Hand-over after the visit to a distributor of site tools, which sells layout instruments and hires them out to fit-out contractors.

They want a robotic total station for building layout. One person stands it on a tripod and works from a tablet over WiFi; the instrument turns to each point and marks or measures it with a visible red class 2 laser. They expect to take 3,000 a year.

What they need:
- Angles to 5 arcseconds, and a mark within 1 mm at 10 m. Laser reach is 0.3 to 50 m.
- Endless turning all round. Up and down, it measures from 55° below level, over the top, to 55° below level behind. Both axes reach 180°/s.
- The user sets the tripod by eye to within 3°; the instrument does the rest.
- Switched off, it can be turned by hand without harm.
- At most 4 kg with its battery. It stays within 310 mm above the tripod plate and inside a 180 mm circle, whatever way it points.
- Eight hours on a charge at an average 9 W. It charges and runs from a USB-C lead, even with a flat battery.
- IP54, -20 to 50 °C.
- People lean on hired tools: 150 N down on the head, or sideways along its tilting axis, must do no damage.

It must fit the common survey tripod: a 5/8-11 screw standing up to 15 mm above a flat plate, which has a 60 mm opening and is at least 110 mm across. The hire desks chain instruments up, so it needs a 3 x 7 mm laptop lock slot with room for a lock head of 25 mm.

We are surveying-instrument makers. We have one collimator bench, and each instrument can occupy it only once. Special tools must earn their keep on 3,000 sets a year.

**Design reasoning**

**What five arcseconds ask**

Five arcseconds is 0.24 mm at 10 m, which leaves most of the 1 mm for range and centring. Across a bearing span of 26 mm it is only 0.6 µm. So bearings and fits come first, and the housings follow.

The rough load is a hand. Pushed sideways at the highest point of the head, 306 mm up, 150 N gives 46 N m at the tripod plate. Leaning on the head's outer side loads the tilting axis instead.

**One arm, and the same joint twice**

A fork with the head between two uprights is the classic layout, and it supports the head on both sides. It would fit the 180 mm circle. But a second upright is about 500 cm² of 3 mm aluminium wall, or 0.4 kg, and its bearing seat must line up with the first across the head. I take a single upright and pay with overhang. To shorten that, the elevation unit reaches into the head: its output face is 11 mm from the azimuth axis and all but 0.5 mm of its front bearing lies within the head's own width.

For the drive I weigh a worm against a direct motor. Backlash of 0.02 mm at a 40 mm wheel is 200 arcseconds, and a worm can't be pushed round by hand without a clutch. A frameless ring motor, 60 mm across and 10 mm long, has neither fault. Turning arm and head is some 2.3 kg at about 50 mm radius. Reaching 180°/s in 0.2 s takes 0.09 N m, and the seal drags another 0.05. The motor gives 0.5 N m rated and 0.58 at the driver's 2 A. The head alone needs about 0.1 N m, so one unit serves both axes, with no brake.

Each unit has two 20 x 32 x 7 angular-contact bearings, back to back, 26 mm apart. An aluminium housing would grow about 10 µm more than a 32 mm bearing between 20 and 50 °C, enough to let the shaft rock by some 80 arcseconds. So housing, cap, shaft, hub and nut are stainless steel 420. Housing and cap are investment-cast, then turned and ground; the rest is turned. The rotor hub is also the spacer between the inner rings, and its ground length sets the preload.

With the hand at the top of the head, the rear azimuth bearing sees 150 x (200.5 / 26 + 1) = 1.3 kN, against its 2.3 kN rating. The hollow shaft, 20 mm outside and 12.6 inside, carries 34 N m at the front bearing: 51 MPa, where soft 420 yields at about 345. The worst of its four M3 output screws takes about 675 N; even in A2-50 stainless it yields only at 1.06 kN.

A 50 mm glass code disc of 22 bits resolves 0.3 arcsecond. One micrometre of eccentricity at its track would cost 9, so two opposed read heads cancel it.

In azimuth, the shaft stands still on the base and the housing turns with the arm. Both stators and all four read heads are then in the arm, beside one servo board. Only supply and two signals cross each joint, through a six-way slip ring inside the shaft. A looped cable could cover the elevation field, but it would need stops, and a hand would find them.

**Level without foot screws**

A levelling base of some 40 mm would bring the height to about 346 mm, over the limit. Instead, a two-axis tilt sensor with a 3° range sits on the turning platform, and the controller corrects the angles. Azimuth turns the sensor round to find its zero.

**Light through one window**

A laser beside the objective would be simpler, but 20 mm of offset at 0.3 m is nearly 4° of parallax. I put a 6 mm prism on the axis, between objective and window. It shades under a fifth of the beam that the 15.5 mm stop lets through. A splitter cube sends the return to the receiver, and a camera looks along the same line. A small share of the laser goes to a reference receiver, so that its drift drops out of the distance.

Lens cell, splitter, receiver, focus unit and axis camera all mount on one die-cast frame, which bolts to the elevation shaft. The shell hangs on that frame and holds no optics in line. The frame is aligned in the open, in one visit to the collimator. Two brass weights of 36 g at the back balance the head; without them its centre would lie about 4 mm forward, and the motor would have to lift another 0.03 N m.

The head shell is moulded in PC, because the antenna lies inside it. The image module makes 4 W, so the side panel is aluminium, with a gap pad behind it. Squeezed to 2.3 mm, the pad costs about 7 K. The panel's 85 cm² adds some 47 K at 10 W/m²K, which makes 104 °C in air of 50 °C. Unless the module is rated for that, its power must fall or its heat spread wider.

**Castings, mouldings and rain**

The arm's envelope would be a block of more than 9 kg. At 3,000 a year a die should pay, so arm, joint cover, base shell, chassis and optical frame are die-cast in A380, with 1 to 2° of draft on most bosses, slides for side openings, and milling only at the seats. Deck, floor, side frame, bezel, faceplate and camera window are moulded. Port flap and panel seal are pressed rubber. Strap, torque tabs and joint disc are cut from sheet, and gaskets and felts are die-cut.

At each axis a collar with a 1.2 mm crest runs on greased felt. A rubber lip would seal better, but it sticks and slips, and the servo would have to fight that. The fixed joints of deck and floor have 2 mm O-rings squeezed to 1.6.

**The base**

The base is 130 mm square. A strap holds a 92 Wh pack under the chassis, eight 18650 cells in two layers. Three milled lands on a 92 mm circle stand on the tripod plate, outside its opening. The hand's 46 N m would lift them unless the tripod screw holds 1.35 kN; three M3 screws pass that from the steel socket to the shell, at about 90 MPa. The port board charges the pack from USB-C and feeds the instrument directly while the lead is in. The lock slot has its own 27 mm flat.

**Assembly and service**

Both joint units are built and run in aside, then screwed into the arm with servo board and harness. Chassis and deck go onto the azimuth shaft, and the base shell closes from below with four M4 screws; the same four give access to the battery. The aligned optics go into the head shell, and the head is screwed to its shaft through holes in the range board. Processor board and side frame close it. The side frame's screws come from behind, so the head is turned to bring each corner clear of the upright.

**Against the brief**

- Mass, 4 kg: to be weighed. The estimate is 3.6 to 3.8 kg.
- Height, 310 mm: met. The bezel's corner sweeps 77 mm about an axis at 229, so 306 at worst.
- Circle, 180 mm: met, about 157.
- Speed and endless turning: slip rings and no stops meet the second; torque is sufficient on paper; 180°/s to be tested.
- Field: to be tested at its lower ends. On a tripod that leans by 3° the head must look 58° down to reach 55° below level, so the controller's field runs 3° further at each end. The platform's edge lies 64 mm out and 119 below the axis, and the sight line passes it by 119 x cos 58° - 64 x sin 58° = 8.8 mm. Half the beam is a little over 8, so on paper it just clears. An upright 13 mm shorter would leave only 2 mm.
- 5 arcseconds, 1 mm at 10 m, 0.3 to 50 m: to be tested.
- Levelling within 3°: open. The sensor has nothing over for its zero error or a tilted seat, so it needs a wider range.
- Turning by hand: met; there is no gear, brake or stop.
- Eight hours: met on paper with a new pack: 92 Wh / 9 W is 10.2 h. Aged to 80 % it has 8.2 h, too close to promise. A pack of 72 Wh would last 8.0 h only when new. A cold one will fall short. The height leaves no room for a pack sized for the cold, so this stays open: the hours at -20 °C are to be measured, and the buyer asked whether eight may count at 20 °C only. If not, it takes other cells.
- USB-C: running is met, even with a flat pack, from a 45 W supply at 20 V: 9 W and 22 W of charging make 31. Charging is held to between 0 and 45 °C, so it misses both ends of the temperature range. A cure takes a heater and other cells, so the buyer is to be asked whether charging may keep to that span.
- 150 N: bearings, shaft and their screws hold; the castings and the plastic shell are to be tested.
- IP54 and temperature: to be tested. The felts are the weak point, as they rely on their grease. The image module's heat at 50 °C is still open.
- Tripod and lock: met. The screw has 16 mm of room for its 15.
- Red class 2 laser, WiFi: the laser module is class 2 at 655 nm; the whole instrument's class and its WiFi reach are to be tested.
- Special tools: not shown; each is still to be costed over 3,000 sets a year.
- One visit to the collimator: enough for the optics. The axis errors must then be found off the bench, on two fixed targets, one level and one steep, each in both faces; to be tested.

**What comes next**

The model that follows has no cure yet for charging in frost and heat. All four points below hold up its release.

1. Get the buyer's answers on charging and on hours in the cold, which decide the cells.
2. Measure the pack's hours at -20 °C.
3. Choose a tilt sensor that reads beyond 3°.
4. Settle the image module's heat.

design.py (build123d, millimetres) builds the pieces and their assembly, and ends with product, the parts list, where each made piece names the folder of its shop programs. Its other words: bodies: what moves as one, the first standing still; joins: how the copies of a body hold; joints: a tree, each at 0 in the pose drawn; cables: drawn only; order: each copy with the way it comes from, and how far; show: about six seconds of the product at work; limbs: a latch, tab or flap that bends as part of its piece; yearly: how many are made in a year; spec: the ratings, loads, sizes and flows of such a product; drives: what moves each axis; tools: tool points with their payload. Part 1 of 4:

FILE: design.py
"""Robotic layout total station: a base, an L-arm on the azimuth axis, an optical head on the elevation axis."""
import functools
import math
from collections import namedtuple

from build123d import *


# ================================================================ axes and pose
AXIS_Z = 229  # both axes and the sight line cross here
BASE_TURN = 22.5  # the base stands so far off the arm's square
ELEVATION = 34  # the sight line above level
FIELD = (-58, 238)  # the sight line's field: 296 degrees, through the zenith; 3 at each end are for a leaning tripod

# Bowed squares: half width, corner radius, bow of a side
PLAN = (65, 27.5, 1.5)  # base and platform
CHEEK = (60.5, 21, 3.5)  # top of the upright
HEAD = (61.5, 23.5, 3)

PITCH = {2: 0.4, 2.5: 0.45, 3: 0.5, 4: 0.7}
DRILL_POINT, TAPPING_PILOT = 140, 2.35
BOARD = 1.6
DIE_DRAFT, MOULD_DRAFT = 2, 1  # degrees, on bosses and ribs
CORD, CORD_FITTED, LEAD_IN = 2, 1.6, 0.8  # the O-rings of deck and floor press outward on the castings
GROOVE, GROOVE_DEEP = 1.8, 1.35  # grips the side frame's foam cord
WASHER, SEALING_RING = (3.2, 6, 0.5), (4.2, 7.9, 1)  # DIN 433 and DIN 7603, under screws that pass through the skin
# Each axis is sealed by a ring of soft greased felt, on which a collar's narrow crest runs with a drag of about 0.05 N m
FELT, FELT_FITTED, FELT_SEAT_D = (71, 77, 3), 2.6, 78
COLLAR_D, COLLAR_CREST, COLLAR_DRAFT = 74, 1.2, 4

# ================================================================ joint unit, the same on both axes
# z runs from the shaft's output face into the arm; the leads leave toward +x
# Housing, cap, shaft, hub and nut are of a steel that grows with heat as the bearings do, so that fits and preload hold from -20 to 50 C.
BEARING_D, BEARING_OD, BEARING_B = 20, 32, 7  # the seats are ground to 20 k5 and 32 K5
BALL_CIRCLE, BALL_D, BALLS = 26, 3, 16
FRONT_BEARING_Z, REAR_BEARING_Z = 7.5, 33.5
STATOR_OD, STATOR_ID, STACK, END_TURN = 60, 43, 10, 4.5
ROTOR_OD, ROTOR_ID, ROTOR_LONG = 41.8, 33, 14
SLOTS, POLES = 18, 20
STACK_Z = 19.5
ROTOR_Z = STACK_Z - (ROTOR_LONG - STACK) / 2
COIL_R = (22.8, 28.2)
LEAD_R, LEAD_ANGLE = 25.5, -20
LEAD_HOLE_D, LEAD_HOLE_R = 9.5, 24.5  # in the cap; passes the motor's JST PHR-3 housing of 7.8 x 4.5
PILOT_D, PILOT_LONG = 16, 2  # centres the head or the base chassis
DISC_RIM_D, OUTPUT_D, OUTPUT_THICK = 42, 36, 6
OUTPUT_CIRCLE, OUTPUT_DOWEL_D = 28, 2.5
ABUTMENT_D, SHOULDER_D = 23.8, 29  # against the inner and the outer rings
SHAFT_END, THREAD_Z = 44.5, 39.5  # M20 x 1
WIRE_BORE = 12.6  # seats the slip ring, and passes its plug
KEY_B = 2  # width
KEY_H = 2  # height
KEY_L = 10  # length over the round ends
KEY_CHAMFER = 0.2  # chamfer of the long edges
KEY_DEEP, KEY_Z = 1.2, 24.5
DISC_Z, DISC_THICK, DISC_D = 2.5, 1.5, 50
READER_WIDE, READER_HIGH, READER_EDGE, READER_GRIP = 20, 5.5, 30.6, 2.7
READER_HOLES = (7, 26.6)  # outside the disc, where a driver reaches them
HOUSING_Z, HOUSING_WALL = 10.5, 2.5
HOUSING_R, SEAT_R = 31.75, 18.5
CATCH_Z, CATCH_WIDE, CATCH_DEEP = 12, 1.5, 0.4  # groove for the encoder cover's bead
SHIELD_Z, SHIELD_WALL, SHIELD_GAP, SHIELD_SLOT = (0.8, 14.5), 1.2, 0.3, 8  # encoder cover
FLANGE_Z, CAP_Z, MOUNT_Z = 33.5, 36.5, 39.5
FLANGE_D, BOLT_CIRCLE = 82, 74
CAP_PILOT_D, CAP_PILOT, CAP_TIGHT, CAP_WEB = 61, 1.5, 0.01, 2.5  # the pilot is ground 61 H5/m5, and has no play
SHOULDER = 1.5
NUT_OD, NUT_H, NUT_SLOT = 27, 3.5, (3, 1)
RING_D, RING_Z, RING_LONG, RING_LIP = 12.5, 8, 26, (13.5, 1.5)  # capsule slip ring
STUB_D, STUB_HEAD_D, STUB_END = 5, 11, 38.5
TAB_THICK, TAB_WIDE, TAB_Z = 0.8, 14, 45
TAB_HEEL, TAB_WEB, TAB_NECK, TAB_TOE = -29.5, -20.3, -9, -4.6
FINGER_WIDE, FINGER_END = 3, 35.5
TAB_SCREWS = [(-25.5, y) for y in (-3.5, 3.5)]
AZIMUTH_Z, ELEVATION_X = 68.5, -11  # the two output faces

# ================================================================ base, in its own square; the ports face +y
BASE_TOP, BASE_KNEE, BASE_TAPER = 78, 13.5, 4.1
BASE_UNDER, BASE_UNDER_IN = 8, 12  # underside
BASE_WALL = 2.8
DECK_TOP, DECK_WALL, DECK_PILOT, DECK_LIP = 80.5, 2, 1.2, 4
COLLAR_TOP = 84.4
SOCKET_D, SOCKET_THICK, SPIGOT_D, SPIGOT_LONG, SOCKET_CIRCLE = 52, 7, 24, 5, 38  # quick mount
SOCKET_SEAT = BASE_UNDER - 0.5
TRIPOD_D, TRIPOD_PITCH = 15.875, 2.309  # survey tripod, 5/8-11 UNC
TOWERS, TOWER_TOP, TOWER_CAP = (45, 34), 59, 4
SOLE_R, SOLE_WIDE, SOLE_RELIEF = 46, 3.5, (62, 1)  # a ring with three lands, which stand on the tripod's plate round its opening
STUD_DEEP = 16  # room for the tripod's screw
BED_Z, BED_RIB = 18.5, 28  # ribs under the battery
PACK, PACK_Y = (73, 86, 38), -12  # eight 18650 cells in two layers, with the protection board beside them
BUFFER, BUFFER_FITTED, BUFFER_Z = (16, 12, 3), 2, 30  # foam on the four end stops and the strap's legs
PAD_FREE, PAD_FITTED = 2, 1.4
PACK_Z = BED_Z + PAD_FITTED
STRAP_WIDE, STRAP_THICK, STRAP_Z, STRAP_SCREW, STRAP_END = 26, 1, 22, 45, 50
STRAP_LEG = PACK[0] / 2 + BUFFER_FITTED + STRAP_THICK / 2
STRAP_TOP = PACK_Z + PACK[2] + PAD_FITTED
PORT_Y, PORT_WALL, PORT_PANEL, PORT_Z = 59.5, 2.5, (40, 52), 41.5
USB_Z, USB_OPENING = 59.3, (13, 7, 1)  # takes the largest grip of a USB-C plug, 12.35 x 6.5
FLAP, FLAP_THICK, FLAP_SQUEEZE, FLAP_TAB = (17, 10, 2), 1.2, 0.15, (4.5, 7, 2.4)  # the tab: long, wide, and its tip off the panel
TETHER, ANCHOR_AT, ANCHOR_D, BARB_D = (4, 0.8), (16, -2), 2.5, 3.8
BUTTON_Z, BUTTON_D = 24, 12
LOCK_X, LOCK_Z, LOCK_LAND_D, LOCK_SLOT = -61.5, 44, 27, (7, 3, 1)  # laptop lock slot, in a flat for heads up to 25
LOCK_CUP_D, LOCK_CUP_DEEP, LOCK_CUP_WALL = 10, 5, 1
VENT_AT, VENT_D = (9.5, 34), 3
CHASSIS, CHASSIS_Z, CHASSIS_THICK, CHASSIS_RIM = (110, 24), 65, 3, 73
CHASSIS_HUB_D, CHASSIS_HUB_Z = 70, 63.5  # the boss on the azimuth shaft
DECK_SCREWS = (46, 14)
GATE_STUB_D = 2.4  # takes the deck's gate, whose vestige hangs free in a chassis screw's hole
PORT_BOARD, PORT_BOARD_AT, PORT_BOARD_HOLES = (66, 32), (40, 62.5), (28.5, 11)

# ================================================================ arm
RIM_Z, CREASE_Z, TABLE_Z = 82, 110, 121  # platform: lower rim, foot of the chamfer, flat top
ARM_IN, ARM_LEAN = 0.6, 0.75  # the platform's side leans in, and runs on as the upright's outer face
TABLE_IN = 16.5
UPRIGHT_X, BAND_X = -27, -39  # inner face, and where the outer chamfer begins
BAND_DRAFT, CHEEK_SLOPE, CHEEK_CORNER = 2, 36.5, 7
NECK_R, WAIST, WAIST_Z, WAIST_R, WAIST_LONG, WAIST_DRAFT = 70, 42.5, 140, 24, 9, 3
FLARE, FLARE_R = 45, 12  # into the platform's chamfer
FOOT_R, FLARE_BLEND, CREASE_R = 8, 3, 2
ARM_WALL, BAND_WALL, SILL_X = 2.7, 4.3, -32.5
COVER_RIM, COVER_THICK, COVER_DEEP, COVER_FOOT = 1.2, 2, 3, 128
COVER_SCREWS = [(0, AXIS_Z + 52.5), (-52.5, AXIS_Z), (52.5, AXIS_Z), (-16, 136), (16, 136)]
GASKET_FREE = 1.5
JOINT_DISC_D, JOINT_DISC_THICK = 118, 0.8
JOINT_COLLAR_X = -24
FLOOR_Z, FLOOR_WALL, FLOOR_SCREWS, FLOOR_SEAT = 82.5, 2, 46, 102
ROOF_Z = COLLAR_TOP + FELT_FITTED
TILT, TILT_X, TILT_SPAN, TILT_GRIP = (14, 34, 12), 50, 26, 3
SERVO_BOARD, SERVO_BOARD_AT = (72, 46), (-55, 147)
SERVO_HOLES = [(y, z) for y in (-31, 31) for z in (-2.5, 19)]

# ================================================================ head, about the axes' crossing; the sight runs along -y
HEAD_X, SEAM_X, HEAD_WALL = -25, 24, 2.5
SEAM_BREAK = 0.3  # the shadow line between shell and side frame
FRAME_STEPS = [(SEAM_X, 0), (27.5, 0.1, 2), (32, 2.8, 1.5), (34.5, 7.2, 0.5)]  # side frame: x, how far it has drawn in, and the blend
FRAME_RIM_IN, FRAME_RIM_R, POCKET_IN, POCKET_X, LEDGE_THICK = 8.3, 0.5, 11.6, 30.3, 2
# The panel stops on a land of the frame. An unbroken bead of elastic adhesive (MS polymer) in the land's channel holds and seals it
LAND_IN, BEAD_IN, BEAD_THICK = (15.6, 22), (16.6, 21), 0.8
SEAL_X, SEAL_IN, SEAL_SQUEEZE = 31.9, 15.3, 0.45  # the yellow seal is squeezed 15 % between the panel's edge and the pocket's wall
PANEL_IN, PANEL_THICK = 13.9, 1.2
LAND_X = POCKET_X + BEAD_THICK
PANEL_X = LAND_X + PANEL_THICK
DISH_R, DISH_X, CREST_R, CREST_X, BRIM_R = 24.5, 33.2, 32, 34.6, 44
BEZEL, BEZEL_Z, BEZEL_Y, FRONT_R = (43, 89, 7.5), 1.5, 65, 350  # its front is bowed
BEZEL_SPIGOT, BEZEL_DEEP = (39.4, 85.6, 5.7), 7
FACE, FACE_Z, FACE_DEEP, FACE_THICK = (36.2, 64.5, 4.3), -8.15, 1, 2
FACE_LEDGE = 1.5  # the faceplate is bonded on it all round; it narrows to 0.9 where it passes hood and lamps
WINDOW, WINDOW_Z, WINDOW_DEEP, WINDOW_THICK = (35, 16, 4.3), 35, 2.5, 1.8
EYE_D, HOOD_Y, HOOD_STEP = 32.8, 55.4, 1.2
GATE_RIB, GATE_RIB_Z = 1.2, -18.5  # under the hood; its end takes the faceplate's gate, clear of gasket and lamp board
HOOD_GASKET = (27.5, 33.5, 2)  # between hood and lens cell, squeezed to 1.4
LAMPS_WHITE, LAMPS_RED, OPTIC_D, OPTIC_Y, OPTIC_LONG, OPTIC_MOUTH = (6.6, 19.8), (13.4, 16), 6.3, 63.5, 8, 0.3
STATUS, PIPE_D, PIPE_Y, PIPE_LONG = (12.2, 38.7), 1.5, 60.4, 5
GLASS_D, GLASS_Y, SHADE_Y = 11, 59.1, 55.2
FISHEYE_Y, FISHEYE_D = -4, 11
GUARD_D, GUARD_SEAT, GUARD_RING_D, GUARD_BAND, GUARD_TOP, GUARD_NOTCH = 29, 59.7, 19, (61.8, 62.9), 64, (1.5, 0.6)
GUARD_GATE, GUARD_GATE_D = (10, 0), 1.6  # a pad under the skirt takes the gate, over the shell's opening
SHELL_SCREWS, SHELL_PIN_D = (18, 45), 3  # a pin between each pair of screws locates the optical frame
SHELL_ROOF_X, SHELL_ROOF = JOINT_COLLAR_X + FELT_FITTED, 1.7  # carries the felt ring
LID_SCREW, LID_X, LID_TOWER_D, LID_WELL_D = 47, 21.5, 9.2, 6.4  # the side frame is screwed from behind, where the corners pass the upright
# optical frame
BED_X, BED_THICK, BED, BED_TAIL = -10.5, 3, 42, 50
BED_TOP = BED_X + BED_THICK
EARS = (46, 96, 4)  # they pass 1 under the fisheye camera, so the optics come out with it in place
FRONT_WALL, FRONT_SPAN = 5.5, (-19, 19.5)
REAR_Y, REAR_WALL, REAR_TOP, NOTCH = 34, 5, 11, 17
RIB_TOP = 6
HEAD_BOARD, HEAD_BOARD_HOLES, RANGE_X, BOARD_GAP = 66, (22, 29), 13, 8
RANGE_BOARD = (64, HEAD_BOARD)  # its front edge stands 1 behind the lens cell
PROCESSOR_X = RANGE_X + BOARD + BOARD_GAP
MODULE, MODULE_BOARD, MODULE_SHIELD, HEAT_PAD = (30, 30, 5.5), 1.2, (28, 19), (25, 17, 3)
LAMP_BOARD, LAMP_BOARD_Z, LAMP_HOLES, LAMP_GAP, LAMP_BORE = (41, 72), 5, (16, 26.5), 10, 33
OVERVIEW_SPAN, CAMERA_SPAN = 15, 20
CELL_D, CELL_SPIGOT_D, CELL_Y = 32, 30, (33, 54)
CELL_FLANGE_D, CELL_FLANGE, CELL_CIRCLE = 43, 2, 38  # four screws draw it flat onto the frame's milled front, and nothing presses on the lens seat
BORE_CHAMFER = 0.4  # on the frame, clears the flange's root
LENS_D = 25  # diameter, +0 -0.1
LENS_R1 = 38.55  # radius of the crown's outer face
LENS_R2 = -35.99  # radius of the cemented faces
LENS_R3 = -156.09  # radius of the flint's outer face
LENS_T1 = 5.6  # crown's thickness on the axis
LENS_T2 = 2.2  # flint's thickness on the axis
LENS_Y, LENS_EDGE, CLEAR_D = 36, 5.62, 23  # between ring and shoulder, at the clear diameter
LOCK_RING_D, LOCK_RING_PITCH, LOCK_RING_H, LOCK_RING_SLOT = 26, 0.5, 2.5, (1.5, 0.8)
STOP_D, STOP_Y = 15.5, 35.2  # keeps the whole beam within the splitter cube
PORT_GLASS_D, PORT_GLASS_Y, PORT_GLASS_THICK = 27, 51, 1.5
PRISM, LASER_D, LASER_LONG = 6, 4, 14
LASER_Y = PORT_GLASS_Y - PRISM / 2
# The laser's holder has a ball end, which tilts by up to 3 degrees in a hollow of the cell. Once aimed, it is bonded there by an even film of epoxy
HOLLOW_D, PIVOT_R, EPOXY = 6, 16.5, 0.03
BALL_R, SLEEVE_END = HOLLOW_D / 2 - EPOXY, -7.5
HOLDER_NOSE, LASER_SEAT, BEAM_D = 2.4, 1, 3
REFERENCE_NOSE, REFERENCE_BODY, REFERENCE_SEAT = (5, 3), (7, 6), 15  # faces the laser across the cell
CUBE, CUBE_Y = 15, -20.5
BENCH_X, FENCE = -7, (13, 3, 3)  # milled seats of cube and receiver, and the cube's fence
RECEIVER_Z, RECEIVER_SPAN, RECEIVER_FOOT = -17, 20, (25.4, 7, 2)
RECEIVER_HOLE_D, SHIM = 3, (2.2, 5, 0.3)  # it shifts 0.5 each way in its holes, and shims set its height
FOCUS_D = 10
WEIGHTS, WEIGHT_D, WEIGHT_LONG, WEIGHT_GRIP, WEIGHT_X = (45, 24), 16, 24, 7, -5

# ================================================================ plugs on the boards: reference, kind, x, y, turn
PORT_PLUGS = [("J1", "USB-C", 0, 12.4, 180), ("J2", "PH5", -20, 5, 0), ("J3", "PH6", 17.5, 5, 0), ("J4", "PH2", -9.5, 5, 0)]
SERVO_PLUGS = [("J1", "PH6", -5, -2, 0), ("J2", "PH6", -5, 18.5, 0), ("J3", "PH3", 8.5, -2, 0), ("J4", "PH3", 8.5, 18.5, 0),
               ("J5", "GH6", -20.5, -2, 0), ("J6", "GH6", 20.5, -2, 0), ("J7", "GH6", -20.5, 18.5, 0), ("J8", "GH6", 20.5, 18.5, 0),
               ("J9", "GH6", -28.5, 8, 0)]
RANGE_PLUGS = [("J1", "GH6 side", 10.5, -29, 0), ("J2", "GH3 side", -12.5, -29, 0), ("J3", "GH4 side", -2, -29, 0), ("J4", "GH4 side", -10, 29, 180)]
PROCESSOR_PLUGS = [("J1", "GH6 side", 9, 29, 180), ("J2", "GH5 side", -12.5, -29, 0), ("J3", "GH4 side", -2, -29, 0), ("J4", "GH6 side", 10.5, -29, 0)]
LAMP_PLUG = (7.8, -27)  # on the board's back
PH_TALL, GH_TALL, GH_FLAT = 8, 7.3, 4.25
CAMERA_PLUG, CAMERA_PORTS = (9, 3.4, 2), [(7, -12.2), (-7, -12.2), (-4, 12.2)]  # on the image module: axis, overview and fisheye camera
ANTENNA_PLUG, ANTENNA_PORT = (3, 2.5), (10, 12.2)


# ================================================================ helpers
def tan(degrees):
    return math.tan(math.radians(degrees))


def polar(radius, degrees):
    return radius * math.cos(math.radians(degrees)), radius * math.sin(math.radians(degrees))


def circle_of(diameter, *angles):
    return [polar(diameter / 2, a) for a in angles]


def four(x, y):
    return [(x, y), (-x, y), (-x, -y), (x, -y)]


def spots(plane, points):
    return [plane.location * Pos(*p) for p in points]


def above(z):
    return Plane.XY.offset(z)


def below(z):
    return Plane((0, 0, z), (1, 0, 0), (0, 0, -1))


def side(x):
    """Facing +x; its own x and y are the product's y and z."""
    return Plane.YZ.offset(x)


def toward_arm(x):
    return Plane((x, 0, 0), (0, 1, 0), (-1, 0, 0))


def front(y):
    """Facing -y at that distance; its own x and y are the product's x and z."""
    return Plane.XZ.offset(y)


def rear(y):
    return Plane((0, y, 0), (-1, 0, 0), (0, 1, 0))


def arc(about, radius, start, end):
    return Edge.make_three_point_arc(*[Vector(about) + Vector(polar(radius, a)) for a in (start, (start + end) / 2, end)])


def bowed_arcs(shape, inset):
    """A bowed square's corner centre, corner radius, side radius, and half the angle of a side."""
    half, corner, bow = shape
    centre = half - corner - bow
    reach = (centre**2 + bow**2) / (2 * bow)
    return centre, corner - inset, reach + corner - inset, math.degrees(math.asin(centre / reach))


def bowed(shape, inset=0.0):
    """A square with bowed sides and round corners, drawn in by inset."""
    centre, corner, flank, angle = bowed_arcs(shape, inset)
    flanks = [arc(polar(shape[0] - inset - flank, a), flank, a - angle, a + angle) for a in (0, 90, 180, 270)]
    corners = [arc(polar(centre * math.sqrt(2), a + 45), corner, a + angle, a + 90 - angle) for a in (0, 90, 180, 270)]
    return Face(Wire([edge for pair in zip(flanks, corners) for edge in pair]))


plan = functools.partial(bowed, PLAN)
head_outline = functools.partial(bowed, HEAD)


def oblong(size, at=(0, 0)):
    """A rounded rectangle (width, height, radius), as a function of its inset."""
    def outline(inset):
        with BuildSketch() as sketch:
            with Locations(at):
                RectangleRounded(size[0] - 2 * inset, size[1] - 2 * inset, max(size[2] - inset, 0.2))
        return sketch.face()
    return outline


def stack(outline, levels, plane=Plane.XY):
    """A solid through outline(inset) at each (height, inset); a third number rounds that edge."""
    with BuildPart() as body:
        loft([plane.offset(level[0]) * outline(level[1]) for level in levels], ruled=True)
        for height, _, radius in (level for level in levels if len(level) == 3):
            fillet([e for e in body.edges() if all(abs(plane.to_local_coords(e @ t).Z - height) < 1e-4 for t in (0, 0.4))], radius)
    return body.part


def turned(profile, plane=Plane.XY):
    """A solid of revolution through (radius, height); a third number chamfers that corner."""
    with BuildPart() as body:
        with BuildSketch(Plane.XZ):
            with BuildLine():
                Polyline(chamfered(profile), close=True)
            make_face()
        revolve(axis=Axis.Z)
    return plane.location * body.part


def chamfered(profile):
    points = []
    for before, here, after in zip(profile[-1:] + profile, profile, profile[1:] + profile[:1]):
        if len(here) == 2:
            points.append(here)
            continue
        for other in (before, after):
            share = here[2] / math.dist(here[:2], other[:2])
            points.append((here[0] + (other[0] - here[0]) * share, here[1] + (other[1] - here[1]) * share))
    return points


def creases(body):
    """The edges at which two faces meet at an angle, each with its middle."""
    normals = {}
    for face in body.faces():
        for edge in face.edges():
            normals.setdefault(edge, []).append(face.normal_at(edge @ 0.5))
    return [(edge, edge @ 0.5) for edge, pair in normals.items() if len(pair) == 2 and pair[0].get_angle(pair[1]) > 4]


def posts(plane, points, diameter, height, draft=DIE_DRAFT):
    """Drafted bosses with their tops on the plane."""
    cone = Solid.make_cone(diameter / 2 + height * tan(draft), diameter / 2, height, Plane.XY.offset(-height))
    return [place * cone for place in spots(plane, points)]


def rib(plane, start, end, thick, height, draft=DIE_DRAFT):
    """A drafted rib with its crest on the plane."""
    middle, run = (Vector(start) + Vector(end)) / 2, Vector(end) - Vector(start)
    solid = stack(oblong((run.length + thick, thick, 0.45 * thick)), [(-height, -height * tan(draft)), (0, 0)])
    return plane.location * Pos(middle) * Rot(0, 0, math.degrees(math.atan2(run.Y, run.X))) * solid


def groove(outline, inset, plane):
    """For a cord that follows the outline, so far inside it."""
    outer, inner = (stack(outline, [(0, inset + s * GROOVE / 2), (GROOVE_DEEP, inset + s * (GROOVE / 2 - 0.03))], plane) for s in (-1, 1))
    return outer - inner


def collar(plane, height):
    """The outside and the bore of a collar whose crest lies on the plane."""
    return [posts(plane, [(0, 0)], COLLAR_D + s * COLLAR_CREST, height, s * COLLAR_DRAFT) for s in (1, -1)]


def laid_cord(outline, inset):
    """A round seal, laid along the outline."""
    with BuildPart() as ring:
        path = outline(inset).outer_wire()
        with BuildSketch(Plane(path @ 0, z_dir=path % 0)):
            Circle(CORD / 2)
        sweep(path=path)
    return ring.part


def box(low, high):
    return Solid.make_box(*(b - a for a, b in zip(low, high)), Plane(low))


# Machined holes. kind: drill, ream, tap or sink (flat bottom); they enter at the plane, against its normal.
Holes = namedtuple("Holes", "what kind d depth plane points through", defaults=[False])


def drill_size(holes):
    """Diameter and full depth of the drill that makes or prepares these holes."""
    if holes.kind == "tap":
        return round(holes.d - PITCH[holes.d], 2), holes.depth + (0 if holes.through else 2 * PITCH[holes.d])
    if holes.kind == "ream":
        return round(holes.d - 0.2, 1), holes.depth + (0 if holes.through else 0.6)
    return holes.d, holes.depth


def bores(*sets):
    """The metal that these holes take away."""
    cutters = []
    for holes in sets:
        core, deep = drill_size(holes)
        profile = [(0, 0.6), (holes.d / 2, 0.6), (holes.d / 2, -holes.depth)]
        if holes.through or holes.kind == "sink":
            profile.append((0, -holes.depth))
        else:
            profile += [(core / 2, -holes.depth), (core / 2, -deep)] * (core < holes.d) + [(0, -deep - core / 2 / tan(DRILL_POINT / 2))]
        cutter = turned(profile)
        cutters += [place * cutter for place in spots(holes.plane, holes.points)]
    return cutters


def pins(plane, points, diameter, depth):
    """Plain moulded or cut holes."""
    pin = Solid.make_cylinder(diameter / 2, depth, Plane.XY.offset(-depth))
    return [place * pin for place in spots(plane, points)]


# ================================================================ frames
BASE_AT = Rot(0, 0, BASE_TURN)
HEAD_AT = Pos(0, 0, AXIS_Z) * Rot(-ELEVATION, 0, 0)
AZIMUTH_UNIT = Plane((0, 0, AZIMUTH_Z), (-1, 0, 0), (0, 0, 1))
ELEVATION_UNIT = Plane((ELEVATION_X, 0, AXIS_Z), (0, 0, -1), (-1, 0, 0))
UNITS = [AZIMUTH_UNIT.location, ELEVATION_UNIT.location]
SHAFTS = [BASE_AT * UNITS[0], HEAD_AT * Pos(0, 0, -AXIS_Z) * UNITS[1]]
PAD_Z, PAD_X = AZIMUTH_Z + MOUNT_Z, ELEVATION_X - MOUNT_Z  # the arm's machined seats
PORT_BOARD_PLANE = Plane((0, *PORT_BOARD_AT), (-1, 0, 0), (0, 0, -1))
SERVO_BOARD_PLANE = Plane((SERVO_BOARD_AT[0], 0, SERVO_BOARD_AT[1]), (0, 1, 0), (1, 0, 0))
LAMP_BOARD_PLANE = front(BED + LAMP_GAP)

OUTPUT_SCREWS = circle_of(OUTPUT_CIRCLE, 45, 135, 225, 315)
OUTPUT_DOWEL = OUTPUT_CIRCLE / 2
MOUNT_SCREWS = circle_of(BOLT_CIRCLE, 45, 135, 225, 315)
MOUNT_DOWELS = circle_of(BOLT_CIRCLE, 90, 270)
CAP_SCREWS = circle_of(BOLT_CIRCLE, 67.5, 157.5, 247.5, 337.5)
READER_SCREWS = four(*READER_HOLES)


# ================================================================ joint unit
STATOR_SEAT_R = STATOR_OD / 2 + 0.025  # bond line
HOUSING_FLOOR, HOUSING_HUB = HOUSING_Z + HOUSING_WALL, FRONT_BEARING_Z + BEARING_B + SHOULDER
HOUSING_FRONT = [(SHOULDER_D / 2, FRONT_BEARING_Z + BEARING_B), (BEARING_OD / 2, FRONT_BEARING_Z + BEARING_B), (BEARING_OD / 2, FRONT_BEARING_Z, 0.4),
                 (SEAT_R, FRONT_BEARING_Z), (SEAT_R, HOUSING_Z), (HOUSING_R, HOUSING_Z, 0.3), (HOUSING_R, FLANGE_Z), (FLANGE_D / 2, FLANGE_Z)]
HOUSING_REAR = [(FLANGE_D / 2, CAP_Z), (CAP_PILOT_D / 2, CAP_Z, 0.3), (CAP_PILOT_D / 2, CAP_Z - 2), (STATOR_SEAT_R, CAP_Z - 2.8), (STATOR_SEAT_R, STACK_Z)]
HOUSING_CORED = [(COIL_R[1] + 0.8, STACK_Z), (COIL_R[1] + 0.6, HOUSING_FLOOR), (SEAT_R + 0.2, HOUSING_FLOOR), (SEAT_R, HOUSING_HUB), (SHOULDER_D / 2, HOUSING_HUB)]
HOUSING_HOLES = [Holes("mounting screws", "drill", 3.4, CAP_Z - FLANGE_Z, above(CAP_Z), MOUNT_SCREWS, True),
                 Holes("cap screws", "tap", 2.5, CAP_Z - FLANGE_Z, above(CAP_Z), CAP_SCREWS, True),
                 Holes("read head screws", "tap", 2, HOUSING_WALL, below(HOUSING_Z), READER_SCREWS, True)]


def make_joint_housing():
    with BuildPart() as housing:
        add(turned(HOUSING_FRONT + HOUSING_REAR + HOUSING_CORED))
        add(tube(2 * (HOUSING_R - CATCH_DEEP), FLANGE_D, CATCH_Z, CATCH_Z + CATCH_WIDE), mode=Mode.SUBTRACT)
        add(bores(*HOUSING_HOLES), mode=Mode.SUBTRACT)
    return housing.part


CAP_INNER, CAP_HUB, CAP_END = CAP_Z - CAP_PILOT, REAR_BEARING_Z - SHOULDER, REAR_BEARING_Z + BEARING_B
CAP_PILOT_R = (CAP_PILOT_D + CAP_TIGHT) / 2
CAP_FRONT = [(SHOULDER_D / 2, CAP_HUB), (SEAT_R, CAP_HUB), (SEAT_R, MOUNT_Z - CAP_WEB), (CAP_PILOT_D / 2 - 2.5, MOUNT_Z - CAP_WEB), (CAP_PILOT_D / 2 - 2, CAP_INNER),
             (CAP_PILOT_R, CAP_INNER, 0.3), (CAP_PILOT_R, CAP_Z), (FLANGE_D / 2, CAP_Z)]
CAP_REAR = [(FLANGE_D / 2, MOUNT_Z), (SEAT_R, MOUNT_Z), (SEAT_R, CAP_END), (BEARING_OD / 2, CAP_END, 0.4), (BEARING_OD / 2, REAR_BEARING_Z), (SHOULDER_D / 2, REAR_BEARING_Z)]
CAP_HOLES = [Holes("mounting screws", "drill", 3.4, MOUNT_Z - CAP_Z, above(MOUNT_Z), MOUNT_SCREWS, True),
             Holes("cap screws", "drill", 2.9, MOUNT_Z - CAP_Z, above(MOUNT_Z), CAP_SCREWS, True),
             Holes("motor leads, with their plug", "drill", LEAD_HOLE_D, MOUNT_Z - CAP_INNER, above(MOUNT_Z), [polar(LEAD_HOLE_R, LEAD_ANGLE)], True),
             Holes("dowels of the arm", "ream", 3.03, MOUNT_Z - CAP_Z, above(MOUNT_Z), MOUNT_DOWELS, True),
             Holes("torque tab screws", "tap", 2.5, CAP_WEB, above(MOUNT_Z), TAB_SCREWS, True)]


def make_joint_cap():
    with BuildPart() as cap:
        add(turned(CAP_FRONT + CAP_REAR))
        add(bores(*CAP_HOLES), mode=Mode.SUBTRACT)
    return cap.part


SHAFT_FRONT = [(WIRE_BORE / 2, -PILOT_LONG), (PILOT_D / 2 - 0.015, -PILOT_LONG, 0.4), (PILOT_D / 2 - 0.015, 0), (DISC_RIM_D / 2, 0)]
SHAFT_OUTSIDE = [(DISC_RIM_D / 2, DISC_Z), (OUTPUT_D / 2, DISC_Z), (OUTPUT_D / 2, OUTPUT_THICK, 0.4), (ABUTMENT_D / 2, OUTPUT_THICK),
                 (ABUTMENT_D / 2, FRONT_BEARING_Z), (BEARING_D / 2, FRONT_BEARING_Z), (BEARING_D / 2, SHAFT_END, 0.7)]
RING_END = RING_Z + RING_LONG
RING_SEAT, RING_LIP_BORE = RING_END - RING_LIP[1], RING_LIP[0] + 0.1
SHAFT_INSIDE = [(RING_LIP_BORE / 2, SHAFT_END, 0.4), (RING_LIP_BORE / 2, RING_SEAT), (WIRE_BORE / 2, RING_SEAT)]
SHAFT_HOLES = [Holes("output screws", "tap", 3, OUTPUT_THICK, below(0), OUTPUT_SCREWS, True),
               Holes("output dowel", "ream", OUTPUT_DOWEL_D - 0.02, 3.7, below(0), [(OUTPUT_DOWEL, 0)])]


def make_joint_shaft():
    with BuildPart() as shaft:
        add(turned(SHAFT_FRONT + SHAFT_OUTSIDE + SHAFT_INSIDE))
        add(bores(*SHAFT_HOLES), mode=Mode.SUBTRACT)
        with BuildSketch(side(BEARING_D / 2 - KEY_DEEP)):  # keyway, DIN 6885
            with Locations((0, KEY_Z)):
                SlotOverall(KEY_L, KEY_B, rotation=90)
        extrude(amount=KEY_H, mode=Mode.SUBTRACT)
    return shaft.part


HUB_Z, HUB_END, HUB_BORE, HUB_KEYWAY = FRONT_BEARING_Z + BEARING_B, REAR_BEARING_Z, BEARING_D + 0.03, BEARING_D / 2 + 1
HUB_COLLAR_R, HUB_SEAT_R = ROTOR_ID / 2 + 1.25, ROTOR_ID / 2 - 0.015
HUB_FRONT = [(HUB_BORE / 2, HUB_Z, 0.3), (ABUTMENT_D / 2, HUB_Z), (ABUTMENT_D / 2, ROTOR_Z - 1), (HUB_COLLAR_R, ROTOR_Z - 1)]
HUB_REAR = [(HUB_COLLAR_R, ROTOR_Z), (HUB_SEAT_R, ROTOR_Z), (HUB_SEAT_R, ROTOR_Z + ROTOR_LONG, 0.5), (ABUTMENT_D / 2, ROTOR_Z + ROTOR_LONG),
            (ABUTMENT_D / 2, HUB_END), (HUB_BORE / 2, HUB_END, 0.3)]


def make_rotor_hub():
    """Carries the magnet ring, and is the spacer between the inner rings: ground to match the outer rings' shoulders, it sets the preload."""
    with BuildPart() as hub:
        add(turned(HUB_FRONT + HUB_REAR))
        add(box((0, -KEY_B / 2, HUB_Z), (HUB_KEYWAY, KEY_B / 2, HUB_END)), mode=Mode.SUBTRACT)
    return hub.part


def bent_strip(corners, thick, wide):
    """Sheet bent at a radius of its thickness; corners (x, z) lie on its middle line."""
    with BuildPart() as strip:
        with BuildSketch(Plane.XZ):
            with BuildLine():
                FilletPolyline(corners, radius=1.5 * thick)
                offset(amount=thick / 2, side=Side.BOTH, kind=Kind.ARC)
            make_face()
        extrude(amount=wide / 2, both=True)
        for (x, z), (u, w) in (corners[:2], corners[:-3:-1]):  # square ends
            with Locations(Plane((x, 0, z), (0, 1, 0), (x - u, 0, z - w))):
                Box(2 * wide, 2 * thick, thick, align=(Align.CENTER, Align.CENTER, Align.MIN), mode=Mode.SUBTRACT)
    return strip.part


TAB_PATH = [(x, z + TAB_THICK / 2) for x, z in ((TAB_HEEL, MOUNT_Z), (TAB_WEB, MOUNT_Z), (TAB_WEB, TAB_Z), (TAB_TOE, TAB_Z))] + [(TAB_TOE, FINGER_END)]


def make_torque_tab():
    """Its finger reaches into the shaft beside the slip ring's leads, and keeps the stub from turning."""
    with BuildPart() as tab:
        add(bent_strip(TAB_PATH, TAB_THICK, TAB_WIDE))
        add(pins(above(MOUNT_Z + TAB_THICK), TAB_SCREWS, 2.9, TAB_THICK), mode=Mode.SUBTRACT)
        with Locations([(TAB_NECK, s * (FINGER_WIDE + TAB_WIDE) / 2, FINGER_END) for s in (-1, 1)]):
            Box(TAB_WIDE, TAB_WIDE, TAB_Z, align=(Align.MIN, Align.CENTER, Align.MIN), mode=Mode.SUBTRACT)
    return tab.part


SHIELD_SKIRT = HOUSING_R + 0.05


def shield_slots():
    """The read heads' flat cables leave the encoder cover here."""
    return stack(oblong((SHIELD_SLOT, FLANGE_D, 1)), [(HOUSING_Z - READER_HIGH / 2 - 0.6, 0), (SHIELD_Z[1], -0.4)])


def make_encoder_cover():
    """A cup over code disc and read heads. It stands on the housing's face, snaps into its groove, and runs close round the shaft's flange."""
    (lid, rim), wall, bore, bead = SHIELD_Z, SHIELD_WALL, DISC_RIM_D / 2 + SHIELD_GAP, HOUSING_R - CATCH_DEEP + 0.05
    inside = READER_EDGE + 0.3
    with BuildPart() as cover:
        add(turned([(bore, lid), (inside + wall, lid), (inside + wall + 0.15, HOUSING_Z - wall), (SHIELD_SKIRT + wall, HOUSING_Z - wall), (SHIELD_SKIRT + wall + 0.1, rim),
                    (SHIELD_SKIRT + 0.2, rim), (bead, CATCH_Z + 1), (bead, CATCH_Z + 0.3), (SHIELD_SKIRT, CATCH_Z - 0.05), (SHIELD_SKIRT - 0.02, HOUSING_Z),
                    (inside + 0.15, HOUSING_Z), (inside, lid + wall), (bore, lid + wall)]))
        for z, k, radius in ((lid + wall, -1, wall / 2), (lid, -1, 1.5 * wall), (HOUSING_Z - wall, 0, wall / 2), (HOUSING_Z, -1, wall / 4)):  # the last clears the housing's chamfer
            fillet(cover.edges().filter_by(GeomType.CIRCLE).filter_by_position(Axis.Z, z - 0.01, z + 0.01).sort_by(SortBy.RADIUS)[k], radius)
        add(shield_slots(), mode=Mode.SUBTRACT)
    return cover.part


def bearing_ring(bore, outer, lip):
    with BuildPart() as ring:
        with BuildSketch(Plane.XZ) as section:
            with Locations(((bore + outer) / 4, BEARING_B / 2)):
                Rectangle((outer - bore) / 2, BEARING_B)
            chamfer(section.vertices(), 0.3)
            with Locations((BALL_CIRCLE / 2, BEARING_B / 2)):
                Circle(BALL_D * 0.52, mode=Mode.SUBTRACT)
                Rectangle(lip - BALL_CIRCLE, BEARING_B / 2, align=(Align.CENTER, Align.MIN), mode=Mode.SUBTRACT)
        revolve(axis=Axis.Z)
    return ring.part


def make_bearing_outer_ring():
    return bearing_ring(BALL_CIRCLE + 0.6 * BALL_D, BEARING_OD, BALL_CIRCLE + BALL_D)


def make_bearing_inner_ring():
    return bearing_ring(BEARING_D, BALL_CIRCLE - 0.6 * BALL_D, BALL_CIRCLE + 0.6 * BALL_D)


def make_bearing_balls():
    with BuildPart() as balls:
        with BuildSketch(Plane.XZ):  # cage
            with Locations((BALL_CIRCLE / 2, BEARING_B / 2 + 0.2 * BALL_D)):
                Rectangle(0.35 * BALL_D, 0.8 * BALL_D)
        revolve(axis=Axis.Z)
        with Locations((0, 0, BEARING_B / 2)), PolarLocations(BALL_CIRCLE / 2, BALLS):
            Sphere(BALL_D / 2)
    return balls.part


def tube(bore, outer, low, high):
    return turned([(bore / 2, low), (outer / 2, low), (outer / 2, high), (bore / 2, high)])


def make_stator_stack():
    with BuildPart() as iron:
        add(tube(STATOR_ID, STATOR_OD, STACK_Z, STACK_Z + STACK))
        with Locations((0, 0, STACK_Z + STACK / 2)), PolarLocations(STATOR_ID / 2, SLOTS):
            Box(2.4, 1.2, STACK, mode=Mode.SUBTRACT)
    return iron.part


def make_stator_windings():
    with BuildPart() as windings:
        for root, tip in ((STACK_Z, STACK_Z - END_TURN), (STACK_Z + STACK, STACK_Z + STACK + END_TURN)):
            add(turned([(COIL_R[0], root), (COIL_R[1], root), (COIL_R[1], tip, 1.3), (COIL_R[0], tip, 1.3)]))
            with Locations((0, 0, tip)), PolarLocations(LEAD_R, SLOTS, start_angle=180 / SLOTS):
                Box(8, 0.9, 1.5 * END_TURN, mode=Mode.SUBTRACT)
        with Locations(Rot(0, 0, LEAD_ANGLE) * Pos(LEAD_R, 0, STACK_Z + STACK + END_TURN)), GridLocations(0, 1.5, 1, 3):  # three phase leads
            Cylinder(0.65, 4, align=(Align.CENTER, Align.CENTER, Align.MIN))
    return windings.part


def make_motor_rotor():
    with BuildPart() as rotor:
        add(tube(ROTOR_ID, ROTOR_OD, ROTOR_Z, ROTOR_Z + ROTOR_LONG))
        with Locations((0, 0, ROTOR_Z + ROTOR_LONG / 2)), PolarLocations(ROTOR_OD / 2, POLES):
            Box(4.8, 0.5, ROTOR_LONG, mode=Mode.SUBTRACT)
    return rotor.part


def make_code_disc():
    with BuildPart() as disc:
        add(tube(OUTPUT_D + 0.06, DISC_D, DISC_Z, DISC_Z + DISC_THICK))
    return disc.part


def make_read_head():
    """Its hollow edge lies against the housing's turned boss, which sets its radius and its yaw."""
    with BuildPart() as reader:
        add(tube(2 * SEAT_R, 2 * READER_EDGE, 0, READER_HIGH))
        add(box((-READER_WIDE / 2, 0, 0), (READER_WIDE / 2, READER_EDGE, READER_HIGH)), mode=Mode.INTERSECT)
        with Locations([(x, y, READER_HIGH) for x, y in READER_SCREWS[:2]]):
            CounterBoreHole(1.2, 2.1, READER_HIGH - READER_GRIP)
        with Locations((0, DISC_D / 2 - 2.8, READER_HIGH)):
            Box(5, 4, 1, mode=Mode.SUBTRACT)  # lamp and line sensor
    return reader.part


RING_NUT = [(BEARING_D / 2, 0), (ABUTMENT_D / 2, 0), (NUT_OD / 2, 0.8), (NUT_OD / 2, NUT_H), (BEARING_D / 2, NUT_H)]


def make_ring_nut():
    """Is pulled tight on the inner rings and the hub between them, again after the unit has run in, and is then locked by wicking thread adhesive."""
    with BuildPart() as nut:
        add(turned(RING_NUT))
        with Locations((0, 0, NUT_H)):
            Box(2 * NUT_OD, NUT_SLOT[0], 2 * NUT_SLOT[1], mode=Mode.SUBTRACT)  # slots for the key
    return nut.part


def make_parallel_key():
    with BuildPart() as key:
        with BuildSketch():
            SlotOverall(KEY_L, KEY_B)
        extrude(amount=KEY_H)
        chamfer(key.faces().sort_by(Axis.Z)[0].edges() + key.faces().sort_by(Axis.Z)[-1].edges(), KEY_CHAMFER)
    return key.part


def make_slip_ring_body():
    """Stops on its lip, and is held by a bead of silicone; a worn one is pushed out from the front."""
    bore = STUB_D / 2 + 0.03
    with BuildPart() as body:
        add(turned([(0, RING_Z), (RING_D / 2, RING_Z, 0.3), (RING_D / 2, RING_SEAT), (RING_LIP[0] / 2, RING_SEAT), (RING_LIP[0] / 2, RING_END, 0.3),
                    (bore, RING_END), (bore, RING_Z + 3), (0, RING_Z + 3)]))
    return body.part


def make_slip_ring_stub():
    with BuildPart() as stub:
        add(turned([(0, RING_Z + 3.05), (STUB_D / 2, RING_Z + 3.05), (STUB_D / 2, RING_END + 0.2), (STUB_HEAD_D / 2, RING_END + 0.2), (STUB_HEAD_D / 2, STUB_END, 0.3), (0, STUB_END)]))
        with Locations((TAB_TOE + TAB_THICK, 0, STUB_END)):
            Box(STUB_D, FINGER_WIDE + 0.2, 2 * (STUB_END - RING_END), align=(Align.MAX, Align.CENTER, Align.CENTER), mode=Mode.SUBTRACT)  # slot for the tab's finger
    return stub.part


def make_felt_ring():
    with BuildPart() as ring:
        add(tube(*FELT[:2], 0, FELT[2]))
    return ring.part


# ================================================================ base
SOCKET_SCREWS = circle_of(SOCKET_CIRCLE, 0, 120, 240)
STRAP_SCREWS = [(x, PACK_Y) for x in (-STRAP_SCREW, STRAP_SCREW)]
END_STOP_TOP, END_STOP_REACH = BUFFER_Z + BUFFER[1] / 2, PACK[1] / 2 + BUFFER_FITTED
LOCK_FACE = Plane((LOCK_X, 0, LOCK_Z), (0, 1, 0), (-1, 0, 0))
BASE_HOLES = [Holes("socket screws", "tap", 3, 5.5, below(SOCKET_SEAT), SOCKET_SCREWS),
              Holes("chassis screws", "drill", 4.5, TOWER_CAP, above(TOWER_TOP), four(*TOWERS), True),
              Holes("strap screws", "tap", 3, 6.5, above(STRAP_Z), STRAP_SCREWS)]


@functools.cache
def base_skin():
    return stack(plan, [(BASE_UNDER, BASE_UNDER_IN), (BASE_KNEE, BASE_TAPER, 6), (BASE_TOP, 0)])


def base_inside(z):
    return BASE_WALL + BASE_TAPER * (BASE_TOP - z) / (BASE_TOP - BASE_KNEE)

@functools.cache
def base_room(stock=0.0):
    """The shell's inside, less its towers, ribs and bosses."""
    floor, knee, mouth = BASE_UNDER + BASE_WALL, BASE_KNEE + 1.4, BASE_TOP - LEAD_IN
    with BuildPart() as room:
        add(stack(plan, [(floor, BASE_UNDER_IN + 0.8), (knee, base_inside(knee), 3.5), (mouth, base_inside(mouth)), (BASE_TOP, BASE_WALL - LEAD_IN / 2)]))
        add(posts(above(TOWER_TOP + stock), four(*TOWERS), 13, TOWER_TOP, 1), mode=Mode.SUBTRACT)
        add([rib(above(TOWER_TOP - 3), (x, y), (1.45 * x, y), 2, TOWER_TOP, 1) for x, y in four(*TOWERS)], mode=Mode.SUBTRACT)
        add(posts(above(BED_Z), [(0, 0)], SPIGOT_D + 5.5, 10) + posts(above(BED_Z - 2.5), SOCKET_SCREWS, 7, 8), mode=Mode.SUBTRACT)
        add([rib(above(BED_Z), (0, 0), p, 2.4, 10) for p in circle_of(2 * SOLE_R, 0, 120, 240)], mode=Mode.SUBTRACT)  # from the socket to the sole's lands
        for x in (-BED_RIB, BED_RIB):
            add(rib(above(BED_Z), (x, -PLAN[0]), (x, PLAN[0]), 2.2, 10), mode=Mode.SUBTRACT)
            for s, thick in ((1, 3), (-1, 8)):  # the battery's end stops: two grow from the towers and are ribbed, two lie on the wall
                stop = oblong((BUFFER[0] + 6, thick, 1), (x + math.copysign(2, x), PACK_Y + s * (END_STOP_REACH + thick / 2)))
                add(stack(stop, [(z, (z - BUFFER_Z) * tan(1)) for z in (BASE_UNDER, END_STOP_TOP)]), mode=Mode.SUBTRACT)
            add(rib(above(BUFFER_Z + 3), (x, PACK_Y + END_STOP_REACH + 2), (x, PLAN[0]), 2.2, BUFFER_Z, 1), mode=Mode.SUBTRACT)
        add(posts(above(STRAP_Z), STRAP_SCREWS, 6.4, 14), mode=Mode.SUBTRACT)
        pad = oblong((PORT_PANEL[0] + 5, 20, 2), (0, PORT_Y - PORT_WALL + 10))  # behind the port panel
        add(stack(pad, [(BASE_UNDER, -0.6), (PORT_Z + PORT_PANEL[1] / 2 + 2.5, 0)]), mode=Mode.SUBTRACT)
        pad = oblong((20, LOCK_LAND_D + 5, 2), (LOCK_X + BASE_WALL - 10, 0))  # behind the lock's flat
        add(stack(pad, [(z, (z - LOCK_Z) * tan(1)) for z in (BASE_UNDER, LOCK_Z + LOCK_LAND_D / 2 + 2.5)]), mode=Mode.SUBTRACT)
    return room.part


def port_recess():
    """The port panel with its openings for USB-C, the flap's anchor, power key and vent."""
    with BuildPart() as recess:
        add(stack(oblong((*PORT_PANEL, 4), (0, PORT_Z)), [(0, 0), (10, -10 * tan(3))], rear(PORT_Y)))
        add(stack(oblong(USB_OPENING, (0, USB_Z)), [(-4, 0.1), (0, 0)], rear(PORT_Y)))
        add(pins(rear(PORT_Y), [(0, BUTTON_Z)], BUTTON_D + 0.3, 4) + posts(rear(PORT_Y), [VENT_AT], VENT_D, 4, -DIE_DRAFT))
        add(posts(rear(PORT_Y), [(ANCHOR_AT[0], USB_Z + ANCHOR_AT[1])], ANCHOR_D + 0.1, 4, -1))
    return recess.part


def lock_recess():
    with BuildPart() as recess:
        add(turned([(0, 0), (LOCK_LAND_D / 2, 0), (LOCK_LAND_D / 2 + 10 * tan(3), 10), (0, 10)], LOCK_FACE))
        add(stack(oblong(LOCK_SLOT), [(-4, 0.1), (0, 0)], LOCK_FACE))
    return recess.part


def base_sole(stock):
    with BuildPart() as sole:
        add(posts(below(-stock), [(0, 0)], 2 * SOLE_R + SOLE_WIDE, BASE_UNDER + 1, 3))
        add(posts(below(-stock), [(0, 0)], 2 * SOLE_R - SOLE_WIDE, BASE_UNDER + 1, -3), mode=Mode.SUBTRACT)
        with PolarLocations(SOLE_R, 3, start_angle=60):
            Box(SOLE_R, SOLE_RELIEF[0], 2 * SOLE_RELIEF[1], mode=Mode.SUBTRACT)
    return sole.part


def base_casting(stock=0.0):
    with BuildPart() as shell:
        add([base_skin(), base_sole(stock)])
        add(posts(below(SOCKET_SEAT - stock), [(0, 0)], SOCKET_D + 2, 2, 10))
        add(base_room(stock), mode=Mode.SUBTRACT)
        add(posts(above(TOWER_TOP - TOWER_CAP), four(*TOWERS), 8.5, TOWER_TOP - TOWER_CAP, 1.2), mode=Mode.SUBTRACT)
        add(posts(above(STUD_DEEP), [(0, 0)], SPIGOT_D - 0.1, STUD_DEEP), mode=Mode.SUBTRACT)
        add([port_recess(), lock_recess()], mode=Mode.SUBTRACT)
    return shell.part


def make_base_shell():
    with BuildPart() as shell:
        add(base_casting())
        add(bores(*BASE_HOLES), mode=Mode.SUBTRACT)
    return shell.part


CHASSIS_TOP = CHASSIS_Z + CHASSIS_THICK
PORT_BOARD_SCREWS = [(x, PORT_BOARD_AT[0] + y) for x, y in four(*PORT_BOARD_HOLES)]
CHASSIS_HOLES = [Holes("output screws", "drill", 3.4, AZIMUTH_Z - CHASSIS_Z, above(AZIMUTH_Z), OUTPUT_SCREWS, True),
                 Holes("shaft pilot", "ream", PILOT_D, AZIMUTH_Z - CHASSIS_HUB_Z, above(AZIMUTH_Z), [(0, 0)], True),
                 Holes("output dowel", "ream", OUTPUT_DOWEL_D + 0.03, AZIMUTH_Z - CHASSIS_HUB_Z, above(AZIMUTH_Z), [(-OUTPUT_DOWEL, 0)], True),
                 Holes("output screws' heads", "sink", 6.5, CHASSIS_Z - CHASSIS_HUB_Z, below(CHASSIS_HUB_Z), OUTPUT_SCREWS),
                 Holes("deck screws", "drill", 3.4, CHASSIS_THICK, above(CHASSIS_TOP), four(*DECK_SCREWS), True),
                 Holes("chassis screws", "tap", 4, CHASSIS_TOP - TOWER_TOP, below(TOWER_TOP), four(*TOWERS), True),
                 Holes("board screws", "tap", 2.5, CHASSIS_TOP - PORT_BOARD_AT[1], below(PORT_BOARD_AT[1]), [(x, -y) for x, y in PORT_BOARD_SCREWS], True)]


def chassis_casting(stock=0.0):
    outline = oblong((CHASSIS[0], CHASSIS[0], CHASSIS[1]))
    with BuildPart() as chassis:
        add(stack(outline, [(CHASSIS_Z, 0), (CHASSIS_RIM, 0.3)]))
        add(stack(outline, [(CHASSIS_TOP, 2.8, 1), (CHASSIS_RIM, 2.5)]), mode=Mode.SUBTRACT)
        add([rib(above(CHASSIS_RIM - 1), polar(root, a + 90 * k), polar(tip, a + 90 * k), 2.2, 5) for a, root, tip in ((45, 45, 65.5), (0, 36, 53)) for k in range(4)])
        add(posts(above(AZIMUTH_Z + stock), [(0, 0)], OUTPUT_D, 2, 10))
        add(posts(below(CHASSIS_HUB_Z), [(0, 0)], CHASSIS_HUB_D, 2, 45))
        add(posts(below(TOWER_TOP - stock), four(*TOWERS), 8, 7))
        add(posts(below(PORT_BOARD_AT[1]), [(x, -y) for x, y in PORT_BOARD_SCREWS], 5.5, 3))
    return chassis.part


def make_base_chassis():
    with BuildPart() as chassis:
        add(chassis_casting())
        add(bores(*CHASSIS_HOLES), mode=Mode.SUBTRACT)
    return chassis.part


DECK_CORD_Z = BASE_TOP - DECK_PILOT - CORD / 2
DECK_SEAT_IN = base_inside(DECK_CORD_Z) + CORD_FITTED


def make_base_deck():
    under = DECK_TOP - DECK_WALL
    outside, bore = collar(above(COLLAR_TOP), COLLAR_TOP - under)
    with BuildPart() as deck:
        add(stack(plan, [(BASE_TOP, 0), (DECK_TOP, 0.1, 1.6)]))
        add(stack(plan, [(z, base_inside(z) + 0.2) for z in (BASE_TOP - DECK_PILOT, BASE_TOP)]))
        add(stack(plan, [(BASE_TOP - DECK_LIP, DECK_SEAT_IN + 0.02), (BASE_TOP - DECK_PILOT, DECK_SEAT_IN - 0.01)]))  # carries the O-ring
        add(stack(plan, [(BASE_TOP - DECK_LIP, DECK_SEAT_IN + 1.4), (under, DECK_SEAT_IN + 1.5, 0.6)]), mode=Mode.SUBTRACT)
        add(outside)
        add(bore, mode=Mode.SUBTRACT)
        add(posts(below(CHASSIS_TOP), four(*DECK_SCREWS), 5.8, under - CHASSIS_TOP, MOULD_DRAFT))
        add(posts(below(CHASSIS_TOP), four(*DECK_SCREWS), TAPPING_PILOT, under - CHASSIS_TOP, -0.6), mode=Mode.SUBTRACT)
        add(posts(below(CHASSIS_TOP), [TOWERS], GATE_STUB_D, under - CHASSIS_TOP, 0.6))
    return deck.part


def make_deck_seal():
    return laid_cord(plan, DECK_SEAT_IN - CORD_FITTED / 2)


SOCKET_Z, SOCKET_GRIP = SOCKET_SEAT - SOCKET_THICK, 3.5
SOCKET_UNDER = [(TRIPOD_D / 2, SOCKET_Z), (SOCKET_D / 2, SOCKET_Z, 0.6), (SOCKET_D / 2, SOCKET_Z + 2)]
SOCKET_UPPER = [(SOCKET_D / 2 - 2, SOCKET_Z + 4), (SOCKET_D / 2 - 2, SOCKET_SEAT), (SPIGOT_D / 2, SOCKET_SEAT),  # the adapter's latch bears on the cone
                (SPIGOT_D / 2, SOCKET_SEAT + SPIGOT_LONG, 0.5), (TRIPOD_D / 2, SOCKET_SEAT + SPIGOT_LONG)]
SOCKET_HOLES = [Holes("screws", "drill", 3.4, SOCKET_THICK, below(SOCKET_Z), SOCKET_SCREWS, True),
                Holes("screw heads", "sink", 6.5, SOCKET_THICK - SOCKET_GRIP, below(SOCKET_Z), SOCKET_SCREWS)]


def make_mount_socket():
    with BuildPart() as socket:
        add(turned(SOCKET_UNDER + SOCKET_UPPER))
        add(bores(*SOCKET_HOLES), mode=Mode.SUBTRACT)
    return socket.part


STRAP_PATH = [(x, z + STRAP_THICK / 2) for x, z in ((-STRAP_END, STRAP_Z), (-STRAP_LEG, STRAP_Z), (-STRAP_LEG, STRAP_TOP),
                                                   (STRAP_LEG, STRAP_TOP), (STRAP_LEG, STRAP_Z), (STRAP_END, STRAP_Z))]


def make_battery_strap():
    with BuildPart() as strap:
        add(bent_strip(STRAP_PATH, STRAP_THICK, STRAP_WIDE))
        add(pins(above(STRAP_Z + STRAP_THICK), [(x, 0) for x, _ in STRAP_SCREWS], 3.4, STRAP_THICK), mode=Mode.SUBTRACT)
    return strap.part


BATTERY_PAD = (PACK[0] - 7, STRAP_WIDE, 3)


def make_battery_pad():
    with BuildPart() as pad:
        with BuildSketch():
            RectangleRounded(*BATTERY_PAD)
        extrude(amount=PAD_FREE)
    return pad.part


def make_battery_buffer():
    with BuildPart() as buffer:
        with BuildSketch():
            RectangleRounded(*BUFFER[:2], 2)
        extrude(amount=BUFFER[2])
    return buffer.part


def make_battery():
    with BuildPart() as pack:
        with BuildSketch(Plane.YZ):
            RectangleRounded(PACK[1], PACK[2], 9, align=(Align.CENTER, Align.MIN))
        extrude(amount=PACK[0] / 2, both=True)
    return pack.part


TAB_ROOT = -FLAP[0] / 2
PULL_TAB = [(TAB_ROOT + 0.6, 0), (TAB_ROOT, 0), (TAB_ROOT - FLAP_TAB[0], FLAP_TAB[2])]  # its underside


def make_port_flap():
    """A plug with a raised tab at one end. From the other a strap runs to a barbed anchor, which stays in the panel."""
    stem, behind = ANCHOR_D / 2 + 0.1, -PORT_WALL - 0.2
    with BuildPart() as flap:
        add(stack(oblong(FLAP), [(0, 0), (FLAP_THICK, 0.1, 0.5)]))
        add(stack(oblong(USB_OPENING), [(-PORT_WALL, 0.2), (LEAD_IN - PORT_WALL, 0.05 - FLAP_SQUEEZE), (0, -FLAP_SQUEEZE)]))
        add(stack(oblong(USB_OPENING), [(-PORT_WALL, 1.1), (0, 1.2)]), mode=Mode.SUBTRACT)
        with BuildSketch(Plane.XZ):
            Polygon(*PULL_TAB, *((x, z + FLAP_THICK) for x, z in PULL_TAB[::-1]), align=None)
        extrude(amount=FLAP_TAB[1] / 2, both=True)
        add(box((FLAP[0] / 2 - 1, ANCHOR_AT[1] - TETHER[0] / 2, 0), (ANCHOR_AT[0], ANCHOR_AT[1] + TETHER[0] / 2, TETHER[1])))
        add(Pos(*ANCHOR_AT) * turned([(0, FLAP_THICK), (ANCHOR_D, FLAP_THICK, 0.3), (ANCHOR_D, 0), (stem, 0), (stem, behind), (BARB_D / 2, behind),
                                      (BARB_D / 2, behind - 0.4), (0.8, behind - 2.4), (0, behind - 2.4)]))
    return flap.part


LOCK_CUP = [(0, -LOCK_CUP_DEEP), (LOCK_CUP_D / 2, -LOCK_CUP_DEEP), (LOCK_CUP_D / 2, 0), (LOCK_CUP_D / 2 - LOCK_CUP_WALL, 0),
            (LOCK_CUP_D / 2 - LOCK_CUP_WALL, LOCK_CUP_WALL - LOCK_CUP_DEEP), (0, LOCK_CUP_WALL - LOCK_CUP_DEEP)]


def make_lock_cup():
    """Shuts the lock slot against the weather, and leaves the lock's bar room to turn."""
    with BuildPart() as cup:
        add(turned(LOCK_CUP))
    return cup.part
